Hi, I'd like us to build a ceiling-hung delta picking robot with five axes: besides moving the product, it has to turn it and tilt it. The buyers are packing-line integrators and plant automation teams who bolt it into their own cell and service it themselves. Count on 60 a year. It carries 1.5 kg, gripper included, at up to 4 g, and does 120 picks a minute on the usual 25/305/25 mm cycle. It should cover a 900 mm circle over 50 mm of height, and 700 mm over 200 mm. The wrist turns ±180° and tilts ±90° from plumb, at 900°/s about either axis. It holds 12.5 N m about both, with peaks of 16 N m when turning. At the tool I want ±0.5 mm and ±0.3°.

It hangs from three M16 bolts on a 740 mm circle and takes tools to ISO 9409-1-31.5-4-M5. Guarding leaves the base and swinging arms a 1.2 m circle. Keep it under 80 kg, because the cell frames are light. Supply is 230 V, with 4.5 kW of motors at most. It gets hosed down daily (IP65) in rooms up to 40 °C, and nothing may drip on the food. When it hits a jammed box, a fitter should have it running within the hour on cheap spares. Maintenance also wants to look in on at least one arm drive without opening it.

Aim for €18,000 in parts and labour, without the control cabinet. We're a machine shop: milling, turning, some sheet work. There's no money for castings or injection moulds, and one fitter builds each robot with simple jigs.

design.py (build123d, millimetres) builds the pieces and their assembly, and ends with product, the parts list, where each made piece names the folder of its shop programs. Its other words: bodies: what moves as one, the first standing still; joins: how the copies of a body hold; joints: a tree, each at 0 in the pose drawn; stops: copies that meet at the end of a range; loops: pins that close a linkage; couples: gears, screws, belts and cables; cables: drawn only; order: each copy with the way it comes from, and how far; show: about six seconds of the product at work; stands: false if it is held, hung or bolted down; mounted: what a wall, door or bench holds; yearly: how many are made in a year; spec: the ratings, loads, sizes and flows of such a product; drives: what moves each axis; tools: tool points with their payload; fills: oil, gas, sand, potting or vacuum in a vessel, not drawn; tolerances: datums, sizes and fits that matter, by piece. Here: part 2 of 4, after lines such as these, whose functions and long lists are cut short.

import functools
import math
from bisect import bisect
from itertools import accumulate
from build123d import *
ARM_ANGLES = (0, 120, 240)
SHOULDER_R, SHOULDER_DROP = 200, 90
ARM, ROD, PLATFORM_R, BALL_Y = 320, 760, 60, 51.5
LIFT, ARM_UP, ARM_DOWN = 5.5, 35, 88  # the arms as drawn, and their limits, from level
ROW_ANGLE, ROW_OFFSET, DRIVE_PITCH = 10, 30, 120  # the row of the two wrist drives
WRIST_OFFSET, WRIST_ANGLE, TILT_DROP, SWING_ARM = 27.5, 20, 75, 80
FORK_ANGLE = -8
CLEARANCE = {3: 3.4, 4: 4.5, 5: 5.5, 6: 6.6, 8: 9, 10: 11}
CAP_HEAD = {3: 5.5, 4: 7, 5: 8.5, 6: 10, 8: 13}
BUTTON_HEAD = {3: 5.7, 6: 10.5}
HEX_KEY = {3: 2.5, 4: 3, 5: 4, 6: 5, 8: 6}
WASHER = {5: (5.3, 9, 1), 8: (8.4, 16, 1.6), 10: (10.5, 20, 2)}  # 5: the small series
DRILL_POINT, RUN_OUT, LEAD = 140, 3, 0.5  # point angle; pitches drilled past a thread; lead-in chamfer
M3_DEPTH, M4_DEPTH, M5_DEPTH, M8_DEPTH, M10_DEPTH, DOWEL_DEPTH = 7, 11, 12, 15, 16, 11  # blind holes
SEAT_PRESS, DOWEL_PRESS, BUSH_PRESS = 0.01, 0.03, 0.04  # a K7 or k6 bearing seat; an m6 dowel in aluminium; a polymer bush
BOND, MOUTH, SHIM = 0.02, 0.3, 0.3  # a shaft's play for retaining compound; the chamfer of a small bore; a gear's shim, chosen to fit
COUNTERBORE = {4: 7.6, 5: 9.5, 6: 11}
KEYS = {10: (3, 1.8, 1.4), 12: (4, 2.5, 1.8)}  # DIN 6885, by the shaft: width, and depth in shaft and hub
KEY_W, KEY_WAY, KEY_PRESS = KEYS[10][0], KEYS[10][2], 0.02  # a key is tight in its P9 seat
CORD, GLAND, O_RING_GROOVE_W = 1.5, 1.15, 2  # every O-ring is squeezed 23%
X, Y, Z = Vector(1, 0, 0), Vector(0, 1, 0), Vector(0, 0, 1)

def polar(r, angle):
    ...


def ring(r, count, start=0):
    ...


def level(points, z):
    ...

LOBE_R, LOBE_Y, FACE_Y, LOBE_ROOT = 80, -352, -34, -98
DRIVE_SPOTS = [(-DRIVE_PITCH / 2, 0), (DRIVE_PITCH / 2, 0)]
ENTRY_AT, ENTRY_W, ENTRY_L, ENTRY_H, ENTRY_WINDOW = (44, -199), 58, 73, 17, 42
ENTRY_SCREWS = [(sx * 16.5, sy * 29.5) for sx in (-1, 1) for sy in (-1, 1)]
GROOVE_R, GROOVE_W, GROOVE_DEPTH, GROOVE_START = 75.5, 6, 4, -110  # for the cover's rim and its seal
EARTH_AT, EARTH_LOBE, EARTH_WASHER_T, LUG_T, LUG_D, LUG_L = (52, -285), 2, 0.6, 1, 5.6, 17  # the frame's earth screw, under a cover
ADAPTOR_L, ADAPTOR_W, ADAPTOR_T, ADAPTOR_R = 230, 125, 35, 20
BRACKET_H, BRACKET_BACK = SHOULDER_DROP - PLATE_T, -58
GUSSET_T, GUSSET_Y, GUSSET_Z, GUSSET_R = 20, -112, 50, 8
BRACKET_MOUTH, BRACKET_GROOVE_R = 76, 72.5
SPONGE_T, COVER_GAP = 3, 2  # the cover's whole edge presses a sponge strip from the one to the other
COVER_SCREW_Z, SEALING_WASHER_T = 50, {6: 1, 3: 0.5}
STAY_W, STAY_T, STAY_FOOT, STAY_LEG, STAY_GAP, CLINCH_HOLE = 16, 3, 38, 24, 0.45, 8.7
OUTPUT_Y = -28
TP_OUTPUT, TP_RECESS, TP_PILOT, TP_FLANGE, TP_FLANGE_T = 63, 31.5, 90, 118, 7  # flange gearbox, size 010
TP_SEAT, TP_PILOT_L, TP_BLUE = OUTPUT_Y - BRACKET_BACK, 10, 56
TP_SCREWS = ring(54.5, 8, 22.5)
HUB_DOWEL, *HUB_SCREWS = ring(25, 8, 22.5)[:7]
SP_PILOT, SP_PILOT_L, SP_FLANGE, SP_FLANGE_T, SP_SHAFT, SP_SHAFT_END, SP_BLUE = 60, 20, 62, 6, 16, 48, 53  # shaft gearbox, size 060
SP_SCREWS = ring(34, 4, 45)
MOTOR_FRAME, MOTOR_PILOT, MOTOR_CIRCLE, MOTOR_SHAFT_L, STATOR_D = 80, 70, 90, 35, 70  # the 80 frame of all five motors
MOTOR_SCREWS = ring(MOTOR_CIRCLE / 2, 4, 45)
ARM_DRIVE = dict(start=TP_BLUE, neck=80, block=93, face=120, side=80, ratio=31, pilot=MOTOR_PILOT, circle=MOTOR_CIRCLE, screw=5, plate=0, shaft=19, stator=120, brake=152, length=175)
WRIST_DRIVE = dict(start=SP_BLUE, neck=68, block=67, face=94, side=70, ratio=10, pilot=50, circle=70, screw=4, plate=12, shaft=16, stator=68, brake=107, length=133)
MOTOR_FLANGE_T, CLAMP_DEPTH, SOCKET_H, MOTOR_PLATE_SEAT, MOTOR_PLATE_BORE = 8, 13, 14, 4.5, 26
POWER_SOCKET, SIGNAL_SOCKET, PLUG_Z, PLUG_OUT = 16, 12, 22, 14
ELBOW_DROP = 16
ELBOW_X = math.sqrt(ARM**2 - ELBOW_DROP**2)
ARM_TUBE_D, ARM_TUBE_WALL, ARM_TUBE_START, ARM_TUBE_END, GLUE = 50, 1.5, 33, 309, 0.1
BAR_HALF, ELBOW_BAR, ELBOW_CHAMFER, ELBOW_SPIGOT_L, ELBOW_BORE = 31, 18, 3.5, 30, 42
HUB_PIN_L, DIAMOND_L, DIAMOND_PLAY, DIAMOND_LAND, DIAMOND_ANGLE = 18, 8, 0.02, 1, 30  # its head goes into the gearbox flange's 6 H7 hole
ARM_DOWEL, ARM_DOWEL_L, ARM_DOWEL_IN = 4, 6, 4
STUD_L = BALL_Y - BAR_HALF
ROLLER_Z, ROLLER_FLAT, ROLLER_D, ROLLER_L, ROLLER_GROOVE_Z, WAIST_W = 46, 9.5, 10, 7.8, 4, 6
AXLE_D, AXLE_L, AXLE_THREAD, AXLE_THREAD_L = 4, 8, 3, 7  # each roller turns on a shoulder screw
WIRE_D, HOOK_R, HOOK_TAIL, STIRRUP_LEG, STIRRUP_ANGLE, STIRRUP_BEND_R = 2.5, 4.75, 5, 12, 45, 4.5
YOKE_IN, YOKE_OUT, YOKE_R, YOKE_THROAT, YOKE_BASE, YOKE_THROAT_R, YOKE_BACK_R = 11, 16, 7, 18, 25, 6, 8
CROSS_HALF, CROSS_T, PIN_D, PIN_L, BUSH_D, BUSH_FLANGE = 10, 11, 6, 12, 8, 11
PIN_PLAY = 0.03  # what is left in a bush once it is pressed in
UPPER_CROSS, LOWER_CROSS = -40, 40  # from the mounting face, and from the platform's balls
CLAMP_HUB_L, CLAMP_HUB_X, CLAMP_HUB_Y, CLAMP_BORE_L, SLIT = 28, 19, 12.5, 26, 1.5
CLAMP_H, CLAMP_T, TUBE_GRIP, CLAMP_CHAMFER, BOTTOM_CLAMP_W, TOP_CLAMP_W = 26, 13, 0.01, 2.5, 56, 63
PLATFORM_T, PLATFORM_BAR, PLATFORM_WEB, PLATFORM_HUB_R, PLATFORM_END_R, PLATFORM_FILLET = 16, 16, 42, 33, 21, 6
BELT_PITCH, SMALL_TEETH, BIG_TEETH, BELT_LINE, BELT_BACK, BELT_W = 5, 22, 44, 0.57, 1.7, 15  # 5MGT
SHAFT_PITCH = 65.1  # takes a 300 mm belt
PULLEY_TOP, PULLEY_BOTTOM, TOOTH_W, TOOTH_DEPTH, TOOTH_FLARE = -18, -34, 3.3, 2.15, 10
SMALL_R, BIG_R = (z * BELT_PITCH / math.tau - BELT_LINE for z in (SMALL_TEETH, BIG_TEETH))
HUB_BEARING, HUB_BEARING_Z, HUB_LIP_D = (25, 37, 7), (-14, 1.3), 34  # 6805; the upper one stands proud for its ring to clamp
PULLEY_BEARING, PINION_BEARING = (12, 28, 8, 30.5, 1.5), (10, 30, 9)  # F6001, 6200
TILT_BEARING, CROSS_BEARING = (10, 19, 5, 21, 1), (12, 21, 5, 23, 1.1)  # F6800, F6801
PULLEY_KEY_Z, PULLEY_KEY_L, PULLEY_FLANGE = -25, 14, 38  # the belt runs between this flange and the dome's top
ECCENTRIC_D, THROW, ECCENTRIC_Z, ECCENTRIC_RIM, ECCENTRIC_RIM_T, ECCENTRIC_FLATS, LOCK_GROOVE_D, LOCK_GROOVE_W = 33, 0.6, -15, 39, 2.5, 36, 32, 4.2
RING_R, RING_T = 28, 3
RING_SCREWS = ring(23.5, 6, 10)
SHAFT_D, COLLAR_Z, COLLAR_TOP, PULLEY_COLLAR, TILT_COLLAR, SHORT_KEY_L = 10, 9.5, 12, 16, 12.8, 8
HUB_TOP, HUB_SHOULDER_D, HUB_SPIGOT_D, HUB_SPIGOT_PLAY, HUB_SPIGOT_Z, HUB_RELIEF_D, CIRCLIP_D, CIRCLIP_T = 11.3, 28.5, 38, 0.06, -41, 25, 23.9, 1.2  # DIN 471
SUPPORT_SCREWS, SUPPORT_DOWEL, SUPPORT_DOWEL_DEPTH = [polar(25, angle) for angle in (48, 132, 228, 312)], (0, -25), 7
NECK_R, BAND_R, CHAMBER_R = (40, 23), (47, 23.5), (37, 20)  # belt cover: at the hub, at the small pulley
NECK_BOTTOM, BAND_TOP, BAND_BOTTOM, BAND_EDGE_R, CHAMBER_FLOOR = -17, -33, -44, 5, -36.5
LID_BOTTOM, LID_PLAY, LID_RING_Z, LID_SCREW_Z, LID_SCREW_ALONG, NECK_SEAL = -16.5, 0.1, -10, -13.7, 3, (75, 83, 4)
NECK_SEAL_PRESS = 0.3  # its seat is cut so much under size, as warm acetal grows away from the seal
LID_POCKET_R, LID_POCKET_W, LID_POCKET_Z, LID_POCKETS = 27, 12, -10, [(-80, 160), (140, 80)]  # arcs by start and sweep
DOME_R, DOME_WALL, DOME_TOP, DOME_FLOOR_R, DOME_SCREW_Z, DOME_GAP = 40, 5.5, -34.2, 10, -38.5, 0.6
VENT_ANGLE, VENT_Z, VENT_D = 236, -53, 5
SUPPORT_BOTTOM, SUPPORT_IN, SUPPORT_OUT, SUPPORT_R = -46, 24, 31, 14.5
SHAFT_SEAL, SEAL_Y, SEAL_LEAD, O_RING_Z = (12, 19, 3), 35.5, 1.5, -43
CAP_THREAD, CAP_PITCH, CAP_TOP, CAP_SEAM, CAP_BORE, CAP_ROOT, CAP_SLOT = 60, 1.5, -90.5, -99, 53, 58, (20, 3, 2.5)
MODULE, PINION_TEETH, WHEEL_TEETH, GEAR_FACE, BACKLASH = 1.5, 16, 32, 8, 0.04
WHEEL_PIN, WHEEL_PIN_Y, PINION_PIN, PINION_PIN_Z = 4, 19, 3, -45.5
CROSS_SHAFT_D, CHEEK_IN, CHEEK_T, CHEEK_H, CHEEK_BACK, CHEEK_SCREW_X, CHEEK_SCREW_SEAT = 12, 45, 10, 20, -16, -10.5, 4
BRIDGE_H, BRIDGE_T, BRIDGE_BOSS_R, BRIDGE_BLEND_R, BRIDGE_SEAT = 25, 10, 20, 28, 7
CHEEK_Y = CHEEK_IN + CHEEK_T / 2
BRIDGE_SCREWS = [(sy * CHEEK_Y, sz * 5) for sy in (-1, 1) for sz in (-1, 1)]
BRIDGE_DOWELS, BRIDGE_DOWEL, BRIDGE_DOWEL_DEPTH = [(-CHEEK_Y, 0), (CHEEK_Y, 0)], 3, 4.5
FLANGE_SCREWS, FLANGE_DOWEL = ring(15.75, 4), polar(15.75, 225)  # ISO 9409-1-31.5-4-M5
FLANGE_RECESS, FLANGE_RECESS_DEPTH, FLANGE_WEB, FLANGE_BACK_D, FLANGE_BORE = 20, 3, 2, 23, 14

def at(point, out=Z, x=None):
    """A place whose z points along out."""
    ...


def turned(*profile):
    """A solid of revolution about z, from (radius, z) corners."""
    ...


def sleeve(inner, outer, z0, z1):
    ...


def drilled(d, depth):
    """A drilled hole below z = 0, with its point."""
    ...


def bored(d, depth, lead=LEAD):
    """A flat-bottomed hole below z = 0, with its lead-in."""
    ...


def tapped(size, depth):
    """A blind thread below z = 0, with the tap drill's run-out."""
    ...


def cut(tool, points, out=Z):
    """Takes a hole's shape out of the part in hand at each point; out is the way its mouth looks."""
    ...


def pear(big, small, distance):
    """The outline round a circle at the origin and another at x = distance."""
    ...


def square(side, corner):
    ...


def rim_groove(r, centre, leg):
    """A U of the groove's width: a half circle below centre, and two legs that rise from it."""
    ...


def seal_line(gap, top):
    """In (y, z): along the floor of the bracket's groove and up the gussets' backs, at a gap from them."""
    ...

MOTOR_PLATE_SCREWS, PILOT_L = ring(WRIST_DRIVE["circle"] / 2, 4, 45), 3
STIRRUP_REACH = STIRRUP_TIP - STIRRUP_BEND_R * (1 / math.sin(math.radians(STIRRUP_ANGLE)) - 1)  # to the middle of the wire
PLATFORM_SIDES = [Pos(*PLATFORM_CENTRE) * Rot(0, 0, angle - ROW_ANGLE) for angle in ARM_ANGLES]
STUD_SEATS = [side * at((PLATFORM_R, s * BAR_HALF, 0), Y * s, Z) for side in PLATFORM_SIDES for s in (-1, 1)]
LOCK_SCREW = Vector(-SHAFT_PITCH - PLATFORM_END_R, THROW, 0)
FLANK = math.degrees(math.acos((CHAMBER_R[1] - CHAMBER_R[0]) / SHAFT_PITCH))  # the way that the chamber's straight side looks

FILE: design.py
def chamber(inset=0.0):
    """The outline of the belt's chamber, drawn in so far."""
    return pear(CHAMBER_R[0] - inset, CHAMBER_R[1] - inset, -SHAFT_PITCH)


def flank_screws(r):
    """Where the belt cover's two screws pass a wall of that radius, and the way out."""
    return [(Vector(r, s * LID_SCREW_ALONG, LID_SCREW_Z).rotate(Axis.Z, s * FLANK), X.rotate(Axis.Z, s * FLANK)) for s in (-1, 1)]


def make_platform():
    """About the rotation axis."""
    top = PLATFORM_T / 2
    with BuildPart() as platform:
        with BuildSketch(mode=Mode.PRIVATE) as plan:
            add(pear(PLATFORM_HUB_R, PLATFORM_END_R, -SHAFT_PITCH))
            with Locations(*[side * Pos(PLATFORM_R / 2) for side in PLATFORM_SIDES]):
                Rectangle(PLATFORM_R, PLATFORM_WEB)
            with Locations(*[side * Pos(PLATFORM_R) for side in PLATFORM_SIDES]):
                Rectangle(PLATFORM_BAR, 2 * BAR_HALF)
        with BuildSketch(mode=Mode.PRIVATE) as rounded:  # inside corners take the cutter's radius
            add(plan.sketch)
            offset(amount=PLATFORM_FILLET, kind=Kind.ARC)
            offset(amount=-PLATFORM_FILLET, kind=Kind.ARC)
        extrude(rounded.sketch, amount=top, both=True)
        extrude(Pos(0, 0, LID_BOTTOM) * chamber(LID_PLAY), amount=-top - LID_BOTTOM, dir=Z)
        chamfer(platform.edges().group_by(Axis.Z)[0], LEAD)
        with BuildSketch(Plane.XY.offset(LID_RING_Z)):
            add(chamber())
            add(chamber(GLAND), mode=Mode.SUBTRACT)
        extrude(amount=O_RING_GROOVE_W / 2, both=True, mode=Mode.SUBTRACT)
        with BuildSketch(Plane.XY.offset(LID_BOTTOM)):
            for start, sweep in LID_POCKETS:
                SlotArc(Edge.make_circle(LID_POCKET_R, start_angle=start, end_angle=start + sweep), LID_POCKET_W)
        extrude(amount=LID_POCKET_Z - LID_BOTTOM, mode=Mode.SUBTRACT)
        cut(bored(HUB_BEARING[1], top - HUB_BEARING_Z[0]), [(0, 0, top)])
        cut(bored(HUB_LIP_D, top - LID_BOTTOM, 0), [(0, 0, top)])
        cut(bored(ECCENTRIC_D, top - LID_BOTTOM, MOUTH), [(-SHAFT_PITCH, THROW, top)])
        cut(bored(4, PLATFORM_END_R, 0), [LOCK_SCREW], -X)
        cut(tapped(3, M3_DEPTH), level(RING_SCREWS, top))
        for mouth, out in flank_screws(CHAMBER_R[0] - LID_PLAY):
            cut(tapped(3, M3_DEPTH), [mouth], out)
        with Locations(*STUD_SEATS):
            add(tapped(8, M8_DEPTH), mode=Mode.SUBTRACT)
    return platform.part


def make_belt_eccentric():
    """About its outside; the bearings' bore lies toward -y."""
    r, root, seat, w = ECCENTRIC_D / 2 - 0.015, LOCK_GROOVE_D / 2, PLATFORM_T / 2, LOCK_GROOVE_W / 2
    top = seat + ECCENTRIC_RIM_T
    with BuildPart() as eccentric:
        add(turned((0, ECCENTRIC_Z), (r - LEAD, ECCENTRIC_Z), (r, ECCENTRIC_Z + LEAD), (r, -w), (root, -w), (root, w), (r, w), (r, seat), (ECCENTRIC_RIM / 2, seat), (ECCENTRIC_RIM / 2, top), (0, top)))
        Box(2 * ECCENTRIC_RIM, ECCENTRIC_FLATS, 2 * ECCENTRIC_RIM, mode=Mode.INTERSECT)
        cut(bored(PULLEY_BEARING[1] - SEAT_PRESS, top - ECCENTRIC_Z, MOUTH), [(0, -THROW, ECCENTRIC_Z)], -Z)
        cut(bored(PULLEY_BEARING[3] + 0.4, ECCENTRIC_RIM_T, 0), [(0, -THROW, top)])
        cut(bored(PULLEY_BEARING[1] - SEAT_PRESS, 1, MOUTH), [(0, -THROW, seat)])
    return eccentric.part


def make_bearing_ring():
    with BuildPart() as retainer:
        add(turned((HUB_LIP_D / 2, 0), (RING_R, 0), (RING_R, RING_T - LEAD), (RING_R - LEAD, RING_T), (HUB_LIP_D / 2, RING_T)))
        cut(bored(CLEARANCE[3], RING_T, 0), level(RING_SCREWS, RING_T))
    return retainer.part


SPACER_L = HUB_BEARING_Z[1] - HUB_BEARING_Z[0] - HUB_BEARING[2]


def make_inner_spacer():
    return sleeve(HUB_BEARING[0] + 0.1, HUB_SHOULDER_D, 0, SPACER_L)


def make_outer_spacer():
    return sleeve(HUB_LIP_D - 1, HUB_BEARING[1] - 0.1, 0, SPACER_L)


def pulley_face(r, teeth):
    """A 5MGT pulley's outline."""
    bottom, w = r - TOOTH_DEPTH + TOOTH_W / 2, TOOTH_W / 2
    dx, dy = polar(w, 90 + TOOTH_FLARE)
    ex, ey = polar(3, TOOTH_FLARE)
    with BuildSketch(mode=Mode.PRIVATE) as groove:
        with BuildLine():
            ThreePointArc((bottom + dx, dy), (bottom - w, 0), (bottom + dx, -dy))
            Polyline((bottom + dx, -dy), (bottom + dx + ex, -dy - ey), (bottom + dx + ex, dy + ey), (bottom + dx, dy))
        make_face()
    with BuildSketch() as wheel:
        Circle(r)
        with PolarLocations(0, teeth):
            add(groove.sketch, mode=Mode.SUBTRACT)
    return wheel.sketch


CIRCLIP_Z = HUB_BEARING_Z[1] + HUB_BEARING[2]
HUB_RECESS_D, HUB_RECESS_Z = TILT_BEARING[3] + 0.4, COLLAR_Z - TILT_BEARING[4]


def toothed(r, teeth):
    """A pulley's teeth, with a lead-in below for the belt."""
    with BuildPart() as wheel:
        extrude(Pos(0, 0, PULLEY_BOTTOM) * pulley_face(r, teeth), amount=PULLEY_TOP - PULLEY_BOTTOM, dir=Z)
        add(turned((r - LEAD, PULLEY_BOTTOM), (r + LEAD, PULLEY_BOTTOM), (r + LEAD, PULLEY_BOTTOM + 2 * LEAD)), mode=Mode.SUBTRACT)
    return wheel.part


def make_rotation_hub():
    r, spigot = (HUB_BEARING[0] + SEAT_PRESS) / 2, (HUB_SPIGOT_D - HUB_SPIGOT_PLAY) / 2
    with BuildPart() as hub:
        add(toothed(BIG_R, BIG_TEETH))
        add(turned((0, HUB_SPIGOT_Z), (spigot - LEAD, HUB_SPIGOT_Z), (spigot, HUB_SPIGOT_Z + LEAD), (spigot, PULLEY_TOP - 1), (HUB_SHOULDER_D / 2, PULLEY_TOP - 1), (HUB_SHOULDER_D / 2, HUB_BEARING_Z[0]), (r, HUB_BEARING_Z[0]),
                   (r, CIRCLIP_Z), (CIRCLIP_D / 2, CIRCLIP_Z), (CIRCLIP_D / 2, CIRCLIP_Z + CIRCLIP_T + 0.1), (r, CIRCLIP_Z + CIRCLIP_T + 0.1), (r, HUB_TOP - LEAD), (r - LEAD, HUB_TOP), (0, HUB_TOP)))
        cut(bored(HUB_RECESS_D, HUB_TOP - HUB_RECESS_Z, 0), [(0, 0, HUB_TOP)])
        cut(bored(TILT_BEARING[1] - SEAT_PRESS, HUB_RECESS_Z - HUB_SPIGOT_Z, MOUTH), [(0, 0, HUB_RECESS_Z)])
        cut(bored(PINION_BEARING[1] - SEAT_PRESS, PINION_BEARING[2]), [(0, 0, HUB_SPIGOT_Z)], -Z)
        cut(bored(HUB_RELIEF_D, PINION_BEARING[2] + 1, 0), [(0, 0, HUB_SPIGOT_Z)], -Z)
        cut(tapped(4, M4_DEPTH), level(SUPPORT_SCREWS, PULLEY_BOTTOM), -Z)
        cut(drilled(4, SUPPORT_DOWEL_DEPTH), level([SUPPORT_DOWEL], PULLEY_BOTTOM), -Z)
    return hub.part


def keyseat(length, d=SHAFT_D, press=KEY_PRESS):
    """A keyseat along z in the +x side of a shaft."""
    width, depth, _ = KEYS[d]
    with BuildPart() as seat:
        with BuildSketch(Plane.YZ.offset(d / 2 - depth)):
            SlotOverall(length, width - press, rotation=90)
        extrude(amount=width)
    return seat.part


SHAFT_TOP, TILT_SHAFT_END = LOWER_CROSS - YOKE_THROAT, -56
YOKE_KEY_Z = (COLLAR_TOP + SHAFT_TOP) / 2


def wrist_shaft(journal, collar, end):
    """From the top: the yoke's keyed seat, a collar that rests on the upper bearing, and the journal."""
    seat, r = (SHAFT_D - BOND) / 2, (journal - BOND) / 2
    with BuildPart() as shaft:
        add(turned((0, SHAFT_TOP), (seat - MOUTH, SHAFT_TOP), (seat, SHAFT_TOP - MOUTH), (seat, COLLAR_TOP), (collar / 2, COLLAR_TOP), (collar / 2, COLLAR_Z), (r, COLLAR_Z), (r, end + LEAD), (r - LEAD, end), (0, end)))
        with Locations((0, 0, YOKE_KEY_Z)):
            add(keyseat(SHORT_KEY_L), mode=Mode.SUBTRACT)
    return shaft.part


def make_pulley_shaft():
    with BuildPart() as shaft:
        add(wrist_shaft(PULLEY_BEARING[0], PULLEY_COLLAR, PULLEY_BOTTOM))
        with Locations((0, 0, PULLEY_KEY_Z)):
            add(keyseat(PULLEY_KEY_L, PULLEY_BEARING[0]), mode=Mode.SUBTRACT)
    return shaft.part


def make_tilt_shaft():
    with BuildPart() as shaft:
        add(wrist_shaft(SHAFT_D, TILT_COLLAR, TILT_SHAFT_END))
        cut(bored(PINION_PIN, SHAFT_D, 0), [(0, SHAFT_D / 2, PINION_PIN_Z)], Y)
    return shaft.part


def cover_radii(z):
    """The belt cover's two radii where its neck flows out into its band."""
    share = (1 - math.cos(math.pi * (z - NECK_BOTTOM) / (BAND_TOP - NECK_BOTTOM))) / 2
    return [neck + (band - neck) * share for neck, band in zip(NECK_R, BAND_R)]


def make_belt_cover():
    top, (neck, seat, seal) = -PLATFORM_T / 2, NECK_SEAL
    heights = [BAND_TOP + (NECK_BOTTOM - BAND_TOP) * k / 12 for k in range(13)]
    with BuildPart() as cover:
        extrude(Pos(0, 0, BAND_BOTTOM) * pear(*BAND_R, -SHAFT_PITCH), amount=BAND_TOP - BAND_BOTTOM, dir=Z)
        fillet(cover.edges().group_by(Axis.Z)[0], BAND_EDGE_R)
        loft([Pos(0, 0, z) * pear(*cover_radii(z), -SHAFT_PITCH) for z in heights])
        extrude(Pos(0, 0, NECK_BOTTOM) * pear(*NECK_R, -SHAFT_PITCH), amount=top - NECK_BOTTOM, dir=Z)
        extrude(Pos(0, 0, CHAMBER_FLOOR) * chamber(), amount=top - CHAMBER_FLOOR, dir=Z, mode=Mode.SUBTRACT)
        chamfer(cover.faces().sort_by(Axis.Z)[-1].inner_wires()[0].edges(), LEAD)
        cut(bored(neck + 2 * DOME_GAP, DOME_TOP + DOME_GAP - BAND_BOTTOM, 0), [(0, 0, BAND_BOTTOM)], -Z)
        cut(bored(seat - NECK_SEAL_PRESS, seal, MOUTH), [(0, 0, BAND_BOTTOM)], -Z)
        for mouth, out in flank_screws(NECK_R[0]):
            cut(bored(CLEARANCE[3], 2 * (NECK_R[0] - CHAMBER_R[0]), 0), [mouth], out)
    return cover.part


SUPPORT_PLATE_R, O_RING_ROOT = DOME_R - DOME_WALL - 0.05, 2 * (DOME_R - DOME_WALL - GLAND)


def make_tilt_support():
    with BuildPart() as support:
        add(sleeve(0, 2 * SUPPORT_PLATE_R, SUPPORT_BOTTOM, PULLEY_BOTTOM))
        add(sleeve(O_RING_ROOT, 2 * DOME_R, O_RING_Z - O_RING_GROOVE_W / 2, O_RING_Z + O_RING_GROOVE_W / 2), mode=Mode.SUBTRACT)
        with BuildSketch(Plane.XZ.offset(SUPPORT_IN), Plane.XZ.offset(-SUPPORT_OUT)):
            with BuildLine():
                Polyline((-SUPPORT_R, -TILT_DROP), (-SUPPORT_R, SUPPORT_BOTTOM), (SUPPORT_R, SUPPORT_BOTTOM), (SUPPORT_R, -TILT_DROP))
                ThreePointArc((SUPPORT_R, -TILT_DROP), (0, -TILT_DROP - SUPPORT_R), (-SUPPORT_R, -TILT_DROP))
            make_face()
        extrude(amount=SUPPORT_OUT - SUPPORT_IN, dir=-Y)
        for s in (-1, 1):  # the bearings are pressed in from between the ears
            cut(bored(CROSS_BEARING[1] - SEAT_PRESS, SUPPORT_OUT - SUPPORT_IN, MOUTH), [(0, s * SUPPORT_IN, -TILT_DROP)], Y * -s)
        thick = PULLEY_BOTTOM - SUPPORT_BOTTOM
        cut(bored(HUB_SPIGOT_D, thick), [(0, 0, PULLEY_BOTTOM)])
        cut(bored(CLEARANCE[4], thick, 0), level(SUPPORT_SCREWS, PULLEY_BOTTOM))
        cut(drilled(4 - DOWEL_PRESS, SUPPORT_DOWEL_DEPTH), level([SUPPORT_DOWEL], PULLEY_BOTTOM))
        for s in (-1, 1):
            cut(tapped(3, M3_DEPTH), [(s * SUPPORT_PLATE_R, 0, DOME_SCREW_Z)], X * s)
    return support.part


VENT_WAY = Vector(*polar(1, VENT_ANGLE))
DOME_NECK_R, DOME_SHOULDER = NECK_SEAL[0] / 2, BAND_BOTTOM - DOME_GAP
DOME_SINK = 0.2  # the screw heads lie this far under the dome's skin
DOME_COUNTERSINK = 2.24 * 3 + 2 * DOME_SINK  # ISO 10642 M3
DOME_FLOOR = -TILT_DROP - math.sqrt((DOME_R - DOME_WALL) ** 2 - DOME_FLOOR_R**2)
CAP_GROOVE_Z = CAP_SEAM + O_RING_GROOVE_W


def on_ball(r, z):
    """The point at height z of a ball about the tilt axis, as (radius, z)."""
    return math.sqrt(r**2 - (z + TILT_DROP) ** 2), z


def make_dome():
    inner, mouth = DOME_R - DOME_WALL, CAP_ROOT / 2 + GLAND
    with BuildPart() as dome:
        with BuildSketch(Plane.XZ):
            with BuildLine():
                Polyline((inner, -TILT_DROP), (inner, DOME_TOP - LEAD), (inner + LEAD, DOME_TOP), (DOME_NECK_R - LEAD, DOME_TOP), (DOME_NECK_R, DOME_TOP - LEAD), (DOME_NECK_R, DOME_SHOULDER), (DOME_R, DOME_SHOULDER), (DOME_R, -TILT_DROP))
                RadiusArc((DOME_R, -TILT_DROP), on_ball(DOME_R, CAP_SEAM), DOME_R)
                Polyline(on_ball(DOME_R, CAP_SEAM), (mouth + MOUTH, CAP_SEAM), (mouth, CAP_SEAM + MOUTH), (mouth, CAP_GROOVE_Z), (CAP_THREAD / 2, CAP_GROOVE_Z), (CAP_THREAD / 2, CAP_TOP), on_ball(inner, CAP_TOP))
                RadiusArc(on_ball(inner, CAP_TOP), (inner, -TILT_DROP), -inner)
            make_face()
        revolve(axis=Axis.Z)
        cut(bored(CROSS_SHAFT_D + DOME_GAP, 2 * DOME_R, 0), [(0, DOME_R, -TILT_DROP)], Y)
        for s in (-1, 1):
            cut(bored(SHAFT_SEAL[1], DOME_R - SEAL_Y, SEAL_LEAD), [(0, s * DOME_R, -TILT_DROP)], Y * s)
        cut(bored(VENT_D, 2 * DOME_WALL, 0), [VENT_WAY * DOME_R + Z * VENT_Z], VENT_WAY)
        sunk = DOME_COUNTERSINK / 2
        for s in (-1, 1):
            cut(turned((0, 0), (sunk, 0), (CLEARANCE[3] / 2, CLEARANCE[3] / 2 - sunk), (CLEARANCE[3] / 2, -DOME_WALL), (0, -DOME_WALL)), [(s * DOME_NECK_R, 0, DOME_SCREW_Z)], X * s)
    return dome.part


def make_dome_cap():
    inner, r, bottom = DOME_R - DOME_WALL, CAP_THREAD / 2, -TILT_DROP - DOME_R
    knee = (CAP_BORE / 2, -TILT_DROP - math.sqrt(inner**2 - (CAP_BORE / 2) ** 2))
    with BuildPart() as cap:
        with BuildSketch(Plane.XZ):
            with BuildLine():
                Polyline(knee, (CAP_BORE / 2, CAP_TOP), (r - 1, CAP_TOP), (r, CAP_TOP - 1), (r, CAP_GROOVE_Z), (CAP_ROOT / 2, CAP_GROOVE_Z), (CAP_ROOT / 2, CAP_SEAM), on_ball(DOME_R, CAP_SEAM))
                RadiusArc(on_ball(DOME_R, CAP_SEAM), (0, bottom), DOME_R)
                Polyline((0, bottom), (0, DOME_FLOOR), (DOME_FLOOR_R, DOME_FLOOR))
                RadiusArc((DOME_FLOOR_R, DOME_FLOOR), knee, -inner)
            make_face()
        revolve(axis=Axis.Z)
        with BuildSketch(Plane.XY.offset(bottom)):
            SlotOverall(*CAP_SLOT[:2])
        extrude(amount=CAP_SLOT[2], mode=Mode.SUBTRACT)
    return cap.part


def make_cross_shaft():
    """Along z; the wheel's pin goes in along y."""
    r, seat, end = (CROSS_SHAFT_D - BOND) / 2, SHAFT_D / 2, CHEEK_IN + CHEEK_T
    half = [(r, CHEEK_IN - LEAD), (r - LEAD, CHEEK_IN), (seat, CHEEK_IN), (seat, end - LEAD), (seat - LEAD, end), (0, end)]
    with BuildPart() as shaft:
        add(turned(*[(x, -z) for x, z in reversed(half)], *half))
        with Locations(*[(0, 0, s * CHEEK_Y) for s in (-1, 1)]):
            add(keyseat(SHORT_KEY_L), mode=Mode.SUBTRACT)
        cut(bored(WHEEL_PIN, CROSS_SHAFT_D, 0), [(0, CROSS_SHAFT_D / 2, WHEEL_PIN_Y)], Y)
    return shaft.part


CROSS_BEARING_Y = SUPPORT_IN - CROSS_BEARING[4]
GEAR_BACK, WHEEL_FRONT, GEAR_BOSS_D = CROSS_BEARING_Y - SHIM, 9, 14.8  # a shim at each end sets the mesh and leaves no end play


def make_wheel_spacer():
    return sleeve(CROSS_SHAFT_D + 0.1, GEAR_BOSS_D, -GEAR_BACK, WHEEL_FRONT)


CHEEK_END = SWING_ARM - BRIDGE_H


def make_fork_cheek():
    with BuildPart() as cheek:
        with BuildSketch(Plane.XZ) as side:
            Polygon((CHEEK_BACK, -CHEEK_H / 2), (CHEEK_END, -CHEEK_H / 2), (CHEEK_END, CHEEK_H / 2), (CHEEK_BACK, CHEEK_H / 2), align=None)
            chamfer(side.vertices().group_by(Axis.X)[0], 1.5)
            Circle(SHAFT_D / 2, mode=Mode.SUBTRACT)
            Rectangle(-CHEEK_BACK, SLIT, align=(Align.MAX, Align.CENTER), mode=Mode.SUBTRACT)
            Rectangle(SHAFT_D / 2 + KEY_WAY, KEY_W, align=(Align.MIN, Align.CENTER), mode=Mode.SUBTRACT)
        extrude(amount=CHEEK_T / 2, both=True)
        for s in (-1, 1):
            cut(bored(SHAFT_D, 1, MOUTH), [(0, s * CHEEK_T / 2, 0)], Y * s)
        cut(bored(CLEARANCE[4], CHEEK_H / 2, 0), [(CHEEK_SCREW_X, 0, -CHEEK_H / 2)], -Z)
        cut(bored(COUNTERBORE[4], CHEEK_SCREW_SEAT, 0), [(CHEEK_SCREW_X, 0, -CHEEK_H / 2)], -Z)
        cut(bored(4, CHEEK_H / 2, 0), [(CHEEK_SCREW_X, 0, CHEEK_H / 2)])
        cut(tapped(4, M4_DEPTH), [(CHEEK_END, 0, z) for _, z in BRIDGE_SCREWS[:2]], X)
        cut(drilled(BRIDGE_DOWEL - DOWEL_PRESS, BRIDGE_DOWEL_DEPTH), [(CHEEK_END, 0, 0)], X)
    return cheek.part


def make_tool_flange():
    """Its face lies on z = 0, looking up."""
    out, inside = CHEEK_IN + CHEEK_T, CHEEK_IN
    with BuildPart() as bridge:
        with BuildSketch(Plane.XZ) as side:
            Polygon((-out, -BRIDGE_H), (-inside, -BRIDGE_H), (-inside, -BRIDGE_T), (inside, -BRIDGE_T), (inside, -BRIDGE_H), (out, -BRIDGE_H), (out, 0), (-out, 0), align=None)
            fillet(side.vertices().group_by(Axis.Y)[1], BRIDGE_T)
            fillet(side.vertices().group_by(Axis.Y)[-1], 2 * BRIDGE_T)
        extrude(amount=BRIDGE_BOSS_R + 1, both=True)
        with BuildSketch() as plan:
            Rectangle(2 * out, CHEEK_H)
            Circle(BRIDGE_BOSS_R)
            fillet([v for v in plan.vertices() if abs(v.X) < BRIDGE_BOSS_R and abs(abs(v.Y) - CHEEK_H / 2) < 0.1], BRIDGE_BLEND_R)
        extrude(amount=BRIDGE_H, dir=-Z, mode=Mode.INTERSECT)
        cut(bored(FLANGE_RECESS, FLANGE_RECESS_DEPTH, MOUTH), [(0, 0, 0)])  # 20 H7
        cut(bored(FLANGE_BACK_D, BRIDGE_T - FLANGE_RECESS_DEPTH - FLANGE_WEB, 0), [(0, 0, -BRIDGE_T)], -Z)
        cut(bored(FLANGE_BORE, BRIDGE_T, 0), [(0, 0, 0)])
        cut(bored(5, BRIDGE_T, 0), level([*FLANGE_SCREWS, FLANGE_DOWEL], 0))  # four M5, and one 5 H7
        cut(bored(CLEARANCE[4], BRIDGE_H, 0), level(BRIDGE_SCREWS, 0))
        cut(drilled(BRIDGE_DOWEL, BRIDGE_DOWEL_DEPTH), level(BRIDGE_DOWELS, -BRIDGE_H), -Z)
        with BuildSketch():  # the counterbores run out at the ends, which spares a feather edge
            with Locations(*[(x + math.copysign(BRIDGE_T / 2, x), y) for x, y in BRIDGE_SCREWS]):
                SlotCenterToCenter(BRIDGE_T, COUNTERBORE[4])
        extrude(amount=BRIDGE_SEAT - BRIDGE_H, mode=Mode.SUBTRACT)
    return bridge.part


# ================================================================== bought parts
def socket_screw(size, length, head, key, depth):
    with BuildPart() as screw:
        tip = min(0.12 * size, 0.6)
        add(turned((0, -length), (size / 2 - tip, -length), (size / 2, tip - length), *head, (0, head[-1][1])))
        with BuildSketch(Plane.XY.offset(head[-1][1])):
            RegularPolygon(key / 2, 6, major_radius=False)
        extrude(amount=-depth, mode=Mode.SUBTRACT)
    return screw.part


@functools.cache
def make_cap_screw(size, length):
    r = CAP_HEAD[size] / 2
    return socket_screw(size, length, [(size / 2, 0), (r, 0), (r, 0.9 * size), (r - 0.08 * size, size)], HEX_KEY[size], 0.55 * size)


@functools.cache
def make_button_screw(size, length):
    r, h = BUTTON_HEAD[size] / 2, 0.55 * size
    return socket_screw(size, length, [(size / 2, 0), (r, 0), (r, 0.15 * h), (0.9 * r, 0.4 * h), (0.7 * r, 0.75 * h), (0.42 * r, h)], {3: 2, 6: 4}[size], 0.6 * h)


def make_countersunk_screw(length):
    return socket_screw(3, length, [(1.5, -1.86), (3.36, 0)], 2, 1.3)


def make_shoulder_screw():
    r = (AXLE_D - 0.02) / 2
    return socket_screw(AXLE_THREAD, AXLE_THREAD_L, [(AXLE_THREAD / 2, 0), (r, 0), (r, AXLE_L), (3.5, AXLE_L), (3.5, AXLE_L + 2), (3, AXLE_L + 2.5)], 2.5, 1.8)


def make_hex_bolt(length):
    with BuildPart() as bolt:
        with BuildSketch():
            RegularPolygon(8, 6, major_radius=False)
        extrude(amount=6.4)
        add(turned((0, 0), (9.3, 0), (9.3, 5.4), (8, 6.4), (0, 6.4)), mode=Mode.INTERSECT)
        add(turned((0, -length), (4.4, -length), (5, 0.6 - length), (5, 0), (0, 0)))
    return bolt.part


def make_washer(size):
    return sleeve(*WASHER[size][:2], 0, WASHER[size][2])


def make_sealing_washer(size):
    return sleeve(size, BUTTON_HEAD[size], 0, SEALING_WASHER_T[size])


@functools.cache
def make_dowel(d, length):
    return turned((0, 0), (0.4 * d, 0), (d / 2, 0.1 * d), (d / 2, length - 0.1 * d), (0.4 * d, length), (0, length))


def make_diamond_pin(d, length):
    """Its head starts at z = 0, and is relieved to two lands that look along y; its shank is round."""
    r, slope = (d - DIAMOND_PLAY) / 2, math.tan(math.radians(DIAMOND_ANGLE))
    waist = DIAMOND_LAND / 2 + slope * math.sqrt(r**2 - (DIAMOND_LAND / 2) ** 2)
    with BuildPart() as pin:
        add(turned((0, 0), (0.4 * d, 0), (r, 0.1 * d), (r, DIAMOND_L), (0, DIAMOND_L)))
        with BuildSketch():
            Polygon((waist, 0), (0, waist / slope), (-waist, 0), (0, -waist / slope), align=None)
        extrude(amount=DIAMOND_L, mode=Mode.INTERSECT)
        add(turned((0, DIAMOND_L), (d / 2, DIAMOND_L), (d / 2, length - 0.1 * d), (0.4 * d, length), (0, length)))
    return pin.part


def make_spring_pin(d, length):
    """Coiled; drawn a little larger than the hole that it presses on."""
    r = d / 2 + 0.04
    return turned((0.15 * d, 0), (0.45 * d, 0), (r, 0.2 * d), (r, length - 0.2 * d), (0.45 * d, length), (0.15 * d, length))


def make_set_screw(size, length):
    return socket_screw(size, length, [(size / 2, 0)], size / 2, 0.4 * length)


def make_clinch_nut():
    return turned((3, -0.9), (CLINCH_HOLE / 2, -0.9), (CLINCH_HOLE / 2, 0), (5.5, 0), (5.5, 4), (3, 4))


def make_key(length, shaft=SHAFT_D):
    return keyseat(length, shaft, press=0)


def make_shim(bore, outside):
    return sleeve(bore + 0.05, outside, 0, SHIM)


def make_inner_ring(size):
    bore, outside, width = size[:3]
    r, rim = bore / 2, (bore + 0.32 * (outside - bore)) / 2
    return turned((r + 0.3, 0), (rim, 0), (rim, width), (r + 0.3, width), (r, width - 0.3), (r, 0.3))

def make_outer_ring(size):
    """With its balls and seals; a flange lies on z = 0."""
    bore, outside, width, *flange = size
    inside = (bore + 0.36 * (outside - bore)) / 2
    rim = [(flange[0] / 2, 0), (flange[0] / 2, flange[1]), (outside / 2, flange[1])] if flange else [(outside / 2 - 0.3, 0), (outside / 2, 0.3)]
    return turned((inside, 0), *rim, (outside / 2, width - 0.3), (outside / 2 - 0.3, width), (inside, width))


def make_lip_seal(size):
    lip, r, width = size[0] / 2, size[1] / 2 + 0.1, size[2]
    return turned((r, 0), (r, width), (lip + 0.8, width), (lip - 0.15, 1.2), (lip - 0.15, 0.6), (lip + 0.8, 0.6), (lip + 1.4, width - 1), (r - 1.2, width - 1), (r - 1.2, 0))


def make_cardan_bush():
    r, seat = (PIN_D + PIN_PLAY) / 2, (BUSH_D + BUSH_PRESS) / 2
    return turned((r, CROSS_HALF + 0.03), (BUSH_FLANGE / 2, CROSS_HALF + 0.03), (BUSH_FLANGE / 2, YOKE_IN), (seat, YOKE_IN), (seat, YOKE_OUT - LEAD), (seat - MOUTH, YOKE_OUT), (r + MOUTH, YOKE_OUT), (r, YOKE_OUT - MOUTH))


def make_circlip():
    with BuildPart() as clip:
        with BuildSketch():
            with Locations((0.5, 0)):
                Circle(14.4)
            with Locations(*[polar(14.1, 180 + s * 12) for s in (-1, 1)]):
                Circle(2.2)
                Circle(1, mode=Mode.SUBTRACT)
            Circle(CIRCLIP_D / 2, mode=Mode.SUBTRACT)
            Rectangle(20, 1.2, align=(Align.MAX, Align.CENTER), mode=Mode.SUBTRACT)
        extrude(amount=CIRCLIP_T)
    return clip.part


def make_round_tube(d, wall, length):
    return sleeve(d - 2 * wall, d, 0, length)


def make_arm_tube():
    """Along x, as it lies in the arm."""
    with BuildPart() as tube:
        with Locations(at((0, 0, 0), X)):
            add(sleeve(ARM_TUBE_D - 2 * ARM_TUBE_WALL, ARM_TUBE_D, ARM_TUBE_START, ARM_TUBE_END))
        for end, side in ((ARM_TUBE_START, -Y), (ARM_TUBE_END, -Z)):
            with BuildSketch(Plane((end, 0, 0), x_dir=X, z_dir=side)):
                SlotCenterToCenter(2 * ARM_DOWEL_IN + 1, ARM_DOWEL + 0.02)
            extrude(amount=ARM_TUBE_D, mode=Mode.SUBTRACT)
    return tube.part


def make_square_tube(side, wall, length):
    """From z = 0 down; a clamp's screw passes its far end."""
    with BuildPart() as tube:
        with BuildSketch():
            RectangleRounded(side, side, 0.8)
            Rectangle(side - 2 * wall, side - 2 * wall, mode=Mode.SUBTRACT)
        extrude(amount=length, dir=-Z)
        cut(bored(CLEARANCE[5], side, 0), [(0, side / 2, CLAMP_H / 2 - length)], Y)
    return tube.part


def make_small_pulley():
    top, bore = ECCENTRIC_Z - PULLEY_BEARING[4], PULLEY_BEARING[0]
    width, _, depth = KEYS[bore]
    with BuildPart() as pulley:
        add(toothed(SMALL_R, SMALL_TEETH))
        add(sleeve(0, PULLEY_FLANGE, PULLEY_TOP, PULLEY_TOP + 1))
        add(sleeve(0, PULLEY_COLLAR + 1, PULLEY_TOP, top))
        cut(bored(bore, top - PULLEY_BOTTOM, MOUTH), [(0, 0, top)])
        with BuildSketch(Plane.XY.offset(top)):
            Rectangle(bore / 2 + depth, width, align=(Align.MIN, Align.CENTER))
        extrude(amount=PULLEY_BOTTOM - top, mode=Mode.SUBTRACT)
    return pulley.part


def make_belt():
    with BuildPart() as belt:
        with BuildSketch(Plane.XY.offset((PULLEY_TOP + PULLEY_BOTTOM - BELT_W) / 2)):
            add(pear(BIG_R + BELT_BACK, SMALL_R + BELT_BACK, -SHAFT_PITCH))
            add(pear(BIG_R, SMALL_R, -SHAFT_PITCH), mode=Mode.SUBTRACT)
        extrude(amount=BELT_W, dir=Z)
    return belt.part


def bevel_gear(teeth, mate, phase, bore, front, hub, boss, back, pin, pin_z, pin_way):
    """A straight bevel gear on +z, its cones' apex at the origin; a gap lies at phase."""
    cone, length = math.atan2(teeth, mate), MODULE * math.hypot(teeth, mate) / 2
    pitch_r, toe = MODULE * teeth / 2 / math.cos(cone), 1 - GEAR_FACE / length
    base_r = pitch_r * math.cos(math.radians(20))
    heel = lambda r: (r * math.cos(cone), length * math.cos(cone) - (r - pitch_r) * math.sin(cone))
    involute = lambda r: math.tan(a := math.acos(min(base_r / r, 1))) - a
    half_gap = lambda r: ((math.pi * MODULE / 2 + BACKLASH / 2) / 2 / pitch_r + involute(r) - involute(pitch_r)) / math.cos(cone)
    radii = [pitch_r + MODULE * k for k in (-1.25, -0.7, -0.25, 0.2, 0.65, 1.1)]
    tip, root = heel(pitch_r + MODULE), heel(pitch_r - 1.6 * MODULE)

    def gap(z):
        flanks = [[Vector(*polar(heel(r)[0] * z / heel(r)[1], s * math.degrees(half_gap(r))), z) for r in radii] for s in (1, -1)]
        crest = Vector(1.15 * flanks[0][-1].X, 0, z)
        return Wire([*(Edge.make_spline(f) for f in flanks), Edge.make_line(flanks[0][0], flanks[1][0]), *(Edge.make_line(f[-1], crest) for f in flanks)])

    with BuildPart() as gear:
        add(turned((bore / 2, front), (toe * root[0] - 0.5, front), (toe * root[0], toe * root[1]), (toe * tip[0], toe * tip[1]), tip, root, (hub / 2, root[1] + 0.5), (hub / 2, back - 0.5), (boss / 2, back - 0.5), (boss / 2, back), (bore / 2, back)))
        with PolarLocations(0, teeth, phase):
            add(Solid.make_loft([gap(0.9 * toe * tip[1]), gap(root[1] + 0.3)], ruled=True), mode=Mode.SUBTRACT)
        cut(bored(pin, hub, 0), [pin_way * (hub / 2) + Z * pin_z], pin_way)
    return gear.part


def make_bevel_pinion():
    back = TILT_DROP + HUB_SPIGOT_Z - SHIM
    return bevel_gear(PINION_TEETH, WHEEL_TEETH, 90 + FORK_ANGLE - ROW_ANGLE, SHAFT_D, 17.4, 18, GEAR_BOSS_D, back, PINION_PIN, TILT_DROP + PINION_PIN_Z, X)


def make_bevel_wheel():
    return bevel_gear(WHEEL_TEETH, PINION_TEETH, -90 + 180 / WHEEL_TEETH, CROSS_SHAFT_D, WHEEL_FRONT, 24, GEAR_BOSS_D, GEAR_BACK, WHEEL_PIN, WHEEL_PIN_Y, Y)


def make_vent():
    """Rubber; its barb springs out behind the dome's wall, and a membrane closes its bore."""
    r, barb = VENT_D / 2 + 0.1, -DOME_WALL - 0.2
    return turned((1, barb - 2), (r - LEAD, barb - 2), (r + 0.4, barb), (r, barb), (r, 0), (4.5, 0), (4.5, 6), (6, 6), (6, 9), (3, 9), (3, 5), (0, 5), (0, 4.5), (1, 4.5))


def make_o_ring(root):
    """As it lies stretched in its groove."""
    with BuildPart() as o_ring:
        Torus((root + CORD) / 2, CORD / 2)
    return o_ring.part


def make_lid_o_ring():
    """As it lies stretched round the platform's lid."""
    path = chamber(GLAND - CORD / 2).wire()
    with BuildPart() as o_ring:
        with BuildSketch(Plane(path @ 0, z_dir=path % 0)):
            Circle(CORD / 2)
        sweep(path=path)
    return o_ring.part


def make_plate_seal():
    """A sponge strip, stuck to the floor of the plate's groove."""
    with BuildPart() as seal:
        extrude(Pos(0, 0, BRACKET_H + GROOVE_DEPTH) * rim_groove(GROOVE_R, (0, LOBE_Y), GROOVE_START - LOBE_Y), amount=SPONGE_T, dir=-Z)
    return seal.part


def make_bracket_seal():
    """A sponge strip, stuck round the bracket's groove and up both gussets; its ends press on the plate's strip."""
    top, w = BRACKET_H + GROOVE_DEPTH - SPONGE_T + 0.5, GROOVE_W / 2
    with BuildPart() as seal:
        with BuildSketch(Plane.YZ):
            Polygon(*seal_line(0, top), *reversed(seal_line(SPONGE_T, top)), align=None)
        extrude(amount=LOBE_R, both=True)
        with BuildSketch(Plane.XZ):
            with BuildLine():
                for r in (BRACKET_GROOVE_R - w, BRACKET_GROOVE_R + w):
                    ThreePointArc((-r, 0), (0, -r), (r, 0))
                for s in (-1, 1):
                    Polyline((s * (BRACKET_GROOVE_R - w), 0), (s * (GROOVE_R - w), top), (s * (GROOVE_R + w), top), (s * (BRACKET_GROOVE_R + w), 0))
            make_face()
        extrude(amount=SPONGE_T - GUSSET_Y, dir=-Y, mode=Mode.INTERSECT)
    return seal.part


def make_earth_lug():
    """A ring terminal; its wire leaves along x."""
    with BuildPart() as lug:
        with BuildSketch():
            Circle(5)
            Rectangle(LUG_L / 2 + 2, LUG_D - 1, align=(Align.MIN, Align.CENTER))
            Circle(WASHER[5][0] / 2, mode=Mode.SUBTRACT)
        extrude(amount=LUG_T)
        with Locations(at((0, 0, LUG_D / 2), X)):
            add(sleeve(0, LUG_D, LUG_L / 2, LUG_L))
    return lug.part


def make_earth_washer():
    return sleeve(WASHER[5][0], 10, 0, EARTH_WASHER_T)


def make_entry_frame():
    with BuildPart() as frame:
        with BuildSketch():
            RectangleRounded(ENTRY_W, ENTRY_L, 1.5)
            Rectangle(ENTRY_WINDOW, ENTRY_WINDOW, mode=Mode.SUBTRACT)
            with Locations(*[(0, s * ENTRY_L / 2) for s in (-1, 1)]):  # the seam of its halves
                Rectangle(0.8, 1.6, mode=Mode.SUBTRACT)
        extrude(amount=ENTRY_H)
        with Locations((0, 0, ENTRY_H)):
            Box(0.8, ENTRY_L, 1.6, mode=Mode.SUBTRACT)
        with BuildSketch(Plane.XY.offset(ENTRY_H)):  # the pockets between its ribs
            with Locations(*ENTRY_SCREWS):
                RectangleRounded(14, 11, 1)
            with Locations(*[(s * (ENTRY_WINDOW + 5) / 2, 0) for s in (-1, 1)]):
                Rectangle(2, ENTRY_WINDOW)
        extrude(amount=-3, mode=Mode.SUBTRACT)
        cut(bored(CLEARANCE[5], ENTRY_H, 0), level(ENTRY_SCREWS, ENTRY_H))
        cut(bored(9.5, 6, 0), level(ENTRY_SCREWS, ENTRY_H))
        for side in (-1, 1):  # the two screws that join its halves, and their nuts
            cut(turned((0, -3), (1.7, -3), (1.7, -1), (3.4, -1), (3.4, -3), (4, -3), (4, 0), (0, 0)), [(side * ENTRY_W / 2, s * 24, ENTRY_H / 2) for s in (-1, 1)], X * side)
    return frame.part


INSERT_SPOTS = [(sx * ENTRY_WINDOW / 4, sy * ENTRY_WINDOW / 4) for sx in (1, -1) for sy in (1, -1)]
POWER_CABLE, SIGNAL_CABLE, EARTH_WIRE = 10, 7, 5


def make_entry_insert(cable):
    with BuildPart() as insert:
        with BuildSketch():
            Rectangle(ENTRY_WINDOW / 2, ENTRY_WINDOW / 2)
        extrude(amount=ENTRY_H + 2)
        chamfer(insert.edges().group_by(Axis.Z)[-1], 1)
        cut(bored(cable or POWER_CABLE, ENTRY_H + 2 if cable else 3), [(0, 0, ENTRY_H + 2)])
    return insert.part


def make_arm_gearbox_housing():
    flange_back = TP_SEAT + TP_FLANGE_T
    with BuildPart() as housing:
        add(turned((37, TP_SEAT - TP_PILOT_L), (TP_PILOT / 2 - LEAD, TP_SEAT - TP_PILOT_L), (TP_PILOT / 2, TP_SEAT - TP_PILOT_L + LEAD), (TP_PILOT / 2, TP_SEAT), (TP_FLANGE / 2, TP_SEAT), (TP_FLANGE / 2, flange_back),
                   (47, flange_back), (47, flange_back + 6), (44, flange_back + 8), (44, TP_BLUE), (36, TP_BLUE), (36, 40), (37, 40)))
        cut(bored(CLEARANCE[5], TP_FLANGE_T, 0), level(TP_SCREWS, flange_back))
    return housing.part


def make_arm_gearbox_bearing():
    """The output bearings, in their sealed cartridge."""
    return turned((31.55, 7), (36.5, 7), (37, 7.5), (37, 40), (31.55, 40))


def make_arm_gearbox_output():
    with BuildPart() as output:
        add(turned((0, 6), (TP_RECESS / 2, 6), (TP_RECESS / 2, 0), (TP_OUTPUT / 2, 0), (TP_OUTPUT / 2, 40.1), (34, 40.1), (34, 55), (6, 55), (6, 36), (0, 36)))
        cut(bored(6, 14, 0), level(HUB_SCREWS, 0), -Z)
        cut(bored(6, 8, 0), level([HUB_DOWEL], 0), -Z)
    return output.part


def make_wrist_gearbox_housing():
    with BuildPart() as housing:
        with BuildSketch():
            RectangleRounded(SP_FLANGE, SP_FLANGE, 6)
        extrude(amount=SP_FLANGE_T)
        add(turned((0, -SP_PILOT_L), (SP_PILOT / 2 - LEAD, -SP_PILOT_L), (SP_PILOT / 2, LEAD - SP_PILOT_L), (SP_PILOT / 2, 0), (29, 0), (29, 20.5), (28.5, 21), (29, 21.5), (29, 37), (31, 38), (31, 41), (34, 44), (34, SP_BLUE), (0, SP_BLUE)))
        add(turned((0, -SP_PILOT_L), (11.05, -SP_PILOT_L), (11.05, 18), (25, 18), (25, SP_BLUE), (0, SP_BLUE)), mode=Mode.SUBTRACT)
        cut(bored(5, SP_FLANGE_T, 0), level(SP_SCREWS, SP_FLANGE_T))
    return housing.part


def make_wrist_gearbox_output():
    r = SP_SHAFT / 2
    return turned((0, -SP_SHAFT_END), (r - LEAD, -SP_SHAFT_END), (r, LEAD - SP_SHAFT_END), (r, -SP_PILOT_L), (11, -SP_PILOT_L), (11, 18.1), (23, 18.1), (23, SP_BLUE - 1), (6, SP_BLUE - 1), (6, 33), (0, 33))


def clamp_spot(drive):
    """The middle of the screw that clamps the motor's shaft; it lies along y."""
    return Vector(-drive["shaft"] / 2 - 4.5, 0, drive["face"] - CLAMP_DEPTH)


def hub_radius(drive):
    return drive["shaft"] / 2 + 11


def neck_radius(drive):
    return drive["shaft"] / 2 + 3.5


def make_gearbox_adaptor(drive):
    start, block, face, side = (drive[k] for k in ("start", "block", "face", "side"))
    with BuildPart() as adaptor:
        add(turned((0, start), (drive["neck"] / 2, start), (drive["neck"] / 2, block - 6), (drive["neck"] / 2 - 0.5, block - 5.5), (drive["neck"] / 2, block - 5), (drive["neck"] / 2, block), (0, block)))
        extrude(Pos(0, 0, block) * square(side, 4.5), amount=face - block)
        add(turned((0, start), (neck_radius(drive) + 0.05, start), (neck_radius(drive) + 0.05, block + 3), (hub_radius(drive) + 3, block + 3), (hub_radius(drive) + 3, face - 4), (drive["pilot"] / 2, face - 4), (drive["pilot"] / 2, face), (0, face)), mode=Mode.SUBTRACT)
        cut(bored(drive["screw"], 14, 0), level(ring(drive["circle"] / 2, 4, 45), face))
        if drive is ARM_DRIVE:  # the heads of the four screws that hold it, each in a flute
            spots, seat = ring(drive["neck"] / 2 - 4.5, 4, 45), start + 14
            cut(bored(10, block - 6 - seat, 0), level(spots, block - 6))
            with Locations(*level(spots, seat)):
                add(make_cap_screw(5, 5))
        cut(bored(10, side / 2, 2), [clamp_spot(drive) - Y * side / 2], -Y)
    return adaptor.part


def make_gearbox_input(drive):
    """The sun shaft, with the slit hub that grips the motor."""
    start, block, face, spot = drive["start"], drive["block"], drive["face"], clamp_spot(drive)
    r, end = hub_radius(drive), face - 6
    with BuildPart() as hub:
        add(turned((0, start - 18), (5.5, start - 18), (5.5, start - 0.5), (neck_radius(drive), start - 0.5), (neck_radius(drive), block + 3.1), (r, block + 3.1), (r, end), (0, end)))
        cut(bored(drive["shaft"], MOTOR_SHAFT_L - drive["plate"] - 5), [(0, 0, end)])
        with Locations((0, 0, end)):
            Box(r, SLIT, end - block - 4, align=(Align.MAX, Align.CENTER, Align.MAX), mode=Mode.SUBTRACT)
        cut(bored(CLEARANCE[5], r, 0), [spot - Y * r], -Y)
        cut(bored(9, r - 6, 0), [spot - Y * r], -Y)
        cut(bored(5, r, 0), [spot + Y * r], Y)
    return hub.part


def make_access_plug():
    with BuildPart() as plug:
        add(turned((0, -6), (5, -6), (5, -2), (7, 0), (7, 0.6), (0, 0.6)))
        with BuildSketch(Plane.XY.offset(0.6)):
            RegularPolygon(2.5, 6, major_radius=False)
        extrude(amount=-4, mode=Mode.SUBTRACT)
    return plug.part


def motor_body(z0, z1):
    """A length of the motor's square frame, with its corners fluted for the flange screws."""
    with BuildPart() as body:
        with BuildSketch(Plane.XY.offset(z0)):
            add(square(MOTOR_FRAME, 4))
            with PolarLocations(MOTOR_CIRCLE / 2 + 5, 4, 45):
                SlotCenterToCenter(10, CAP_HEAD[5] + 2, mode=Mode.SUBTRACT)
        extrude(amount=z1 - z0)
    return body.part


def socket_spot(drive, part):
    return Vector(0, MOTOR_FRAME / 2, drive[part] - 12)


def add_socket(drive, part, d):
    """A round plug socket on the motor's side."""
    with Locations(at(socket_spot(drive, part), Y)):
        Box(d + 5, d + 5, 4, align=(Align.CENTER, Align.CENTER, Align.MIN))
        add(turned((0, 4), (d / 2, 4), (d / 2, SOCKET_H), (d / 2 - 1.5, SOCKET_H), (d / 2 - 1.5, SOCKET_H - 3), (0, SOCKET_H - 3)))


def make_motor_plug(d, cable):
    """A keyed right-angle plug on a socket of that thread; its cable leaves along -x."""
    r = d / 2 + 2
    with BuildPart() as plug:
        add(turned((d / 2, 6), (r, 6), (r, SOCKET_H + 1), (r - 1, SOCKET_H + 1), (r - 1, PLUG_Z + cable / 2 + 2), (r - 2, PLUG_Z + cable / 2 + 3), (0, PLUG_Z + cable / 2 + 3), (0, SOCKET_H), (d / 2, SOCKET_H)))
        with Locations(at((0, 0, PLUG_Z), -X)):
            add(sleeve(0, cable + 3, 0, PLUG_OUT))
    return plug.part


def make_motor_housing(drive):
    end, journal = drive["stator"], drive["shaft"] / 2 + 1.05
    with BuildPart() as housing:
        extrude(square(MOTOR_FRAME, 4), amount=MOTOR_FLANGE_T)
        add(motor_body(MOTOR_FLANGE_T, end))
        add(sleeve(0, MOTOR_PILOT, -PILOT_L, 0))
        add(turned((0, -PILOT_L), (journal, -PILOT_L), (journal, 14), (STATOR_D / 2, 14), (STATOR_D / 2, end - 10), (journal, end - 10), (journal, end), (0, end)), mode=Mode.SUBTRACT)
        cut(bored(CLEARANCE[5], MOTOR_FLANGE_T, 0), level(MOTOR_SCREWS, MOTOR_FLANGE_T))
        add_socket(drive, "stator", POWER_SOCKET)
    return housing.part


def make_motor_stator(drive):
    return sleeve(0.6 * STATOR_D + 1, STATOR_D, 16, drive["stator"] - 12)


def make_motor_rotor(drive):
    r, pack, end, brake = drive["shaft"] / 2, 0.3 * STATOR_D, drive["stator"], drive["brake"]
    return turned((0, -MOTOR_SHAFT_L), (r - LEAD, -MOTOR_SHAFT_L), (r, LEAD - MOTOR_SHAFT_L), (r, -3), (r + 1, -3), (r + 1, 14.1), (pack, 14.1), (pack, end - 10.1), (r + 1, end - 10.1), (r + 1, end + 2), (pack + 6, end + 2), (pack + 6, end + 6),
                  (5, end + 6), (5, brake + 3), (15, brake + 3), (15, brake + 4), (0, brake + 4))


def make_motor_brake(drive):
    start, end = drive["stator"], drive["brake"]
    with BuildPart() as brake:
        add(motor_body(start, end))
        chamfer([e for e in brake.edges().group_by(Axis.Z)[0]], 0.5)
        add(turned((0, start), (0.3 * STATOR_D + 7, start), (0.3 * STATOR_D + 7, start + 6.3), (6, start + 6.3), (6, end), (0, end)), mode=Mode.SUBTRACT)
        if drive is WRIST_DRIVE:
            add_socket(drive, "brake", SIGNAL_SOCKET)
    return brake.part


def make_motor_encoder(drive):
    start, end = drive["brake"], drive["length"]
    with BuildPart() as encoder:
        add(motor_body(start, end - 1.5))
        chamfer([e for e in encoder.edges().group_by(Axis.Z)[0]], 0.5)
        add(sleeve(0, STATOR_D, end - 1.5, end))
        cut(bored(0.75 * STATOR_D, 1), [(0, 0, end)])
        add(sleeve(0, STATOR_D - 6, start, start + 5), mode=Mode.SUBTRACT)
        add_socket(drive, "length", SIGNAL_SOCKET)
    return encoder.part


# ================================================================== where everything stands
ELBOW_OUT, ELBOW_RISE = polar(ARM, LIFT)
PLATFORM_Z = TILT_DROP + DOME_R  # the robot hangs; its lowest point as drawn is z = 0
TOP = PLATFORM_Z + math.sqrt(ROD**2 - (SHOULDER_R + ELBOW_OUT - PLATFORM_R) ** 2) - ELBOW_RISE + SHOULDER_DROP
BASE = Pos(0, 0, TOP)
SHOULDERS = [BASE * Rot(0, 0, angle) * Pos(SHOULDER_R, 0, -SHOULDER_DROP) for angle in ARM_ANGLES]
ARMS = [s * Rot(0, -LIFT - math.degrees(math.asin(ELBOW_DROP / ARM)), 0) for s in SHOULDERS]
ADAPTOR = BASE * Rot(0, 0, ROW_ANGLE) * Pos(0, ROW_OFFSET)
HEAD = Pos(*polar(WRIST_OFFSET, WRIST_ANGLE), PLATFORM_Z) * Rot(0, 0, ROW_ANGLE)
PULLEY = HEAD * Pos(-SHAFT_PITCH, 0)
DOME = HEAD * Rot(0, 0, FORK_ANGLE - ROW_ANGLE)
FORK = DOME * Pos(0, 0, -TILT_DROP)
CROSS_SHAFT = FORK * at((0, 0, 0), Y)
FLANGE = FORK * at((SWING_ARM, 0, 0), X)
FLIP = Rot(180, 0, 0)


def spot(place, *point):
    return (place * Pos(*point)).position


def way(place, direction):
    return spot(place, *direction) - place.position


ARM_GEARBOXES = [s * at((0, OUTPUT_Y, 0), -Y) for s in SHOULDERS]
ARM_MOTORS = [g * Pos(0, 0, ARM_DRIVE["face"]) * Rot(0, 0, 180) for g in ARM_GEARBOXES]
WRIST_GEARBOXES = [ADAPTOR * Pos(x, y, ADAPTOR_T) for x, y in DRIVE_SPOTS]
MOTOR_PLATES = [g * Pos(0, 0, WRIST_DRIVE["face"]) for g in WRIST_GEARBOXES]
WRIST_MOTORS = [plate * Pos(0, 0, WRIST_DRIVE["plate"]) * Rot(0, 0, 180) for plate in MOTOR_PLATES]
DRIVES = [(g, ARM_DRIVE) for g in ARM_GEARBOXES] + [(g, WRIST_DRIVE) for g in WRIST_GEARBOXES]
WRIST_OUTLETS = {"stator": Vector(1, 0, 1).normalized(), "brake": Vector(-1, 0, 1).normalized(), "length": Z}  # how each plug is turned
ARM_PLUGS = {part: [motor * at(socket_spot(ARM_DRIVE, part), Y) for motor in ARM_MOTORS] for part in ("stator", "length")}
WRIST_PLUGS = {part: [motor * at(socket_spot(WRIST_DRIVE, part), Y, -out) for motor in WRIST_MOTORS] for part, out in WRIST_OUTLETS.items()}
ENTRIES = [s * Pos(*ENTRY_AT, SHOULDER_DROP) for s in SHOULDERS]
EARTH = SHOULDERS[EARTH_LOBE] * at((*EARTH_AT, BRACKET_H), -Z, Y)

# Rods 1 to 6, two on each arm; their ends 1 to 12, the elbow's first. Each end's y points out of the pair.
ELBOW_BALLS = [spot(arm, ELBOW_X, s * BALL_Y, -ELBOW_DROP) for arm in ARMS for s in (-1, 1)]
PLATFORM_BALLS = [spot(HEAD * seat, 0, 0, STUD_L) for seat in STUD_SEATS]
OUTWARD = [way(arm, Y * s) for arm in ARMS for s in (-1, 1)]
ROD_ENDS = [at(a, b - a, out.cross(b - a)) for elbow, low, out in zip(ELBOW_BALLS, PLATFORM_BALLS, OUTWARD) for a, b in ((elbow, low), (low, elbow))]
STIRRUPS = [end * Pos(0, 0, ROLLER_Z) * Rot(-math.degrees(math.atan(HOOK_R / STIRRUP_REACH)), 0, 0) for end in ROD_ENDS]
TIES = [(4 * k + e, 4 * k + e + 2) for k in range(3) for e in (0, 1)]  # the two ends that each spring draws together
ROLLERS = [end * at((s * ROLLER_FLAT, 0, ROLLER_Z), X * s) for end in ROD_ENDS for s in (-1, 1)]

# Shaft 1 turns the wrist, shaft 2 tilts it.
ACROSS = way(HEAD, Y)
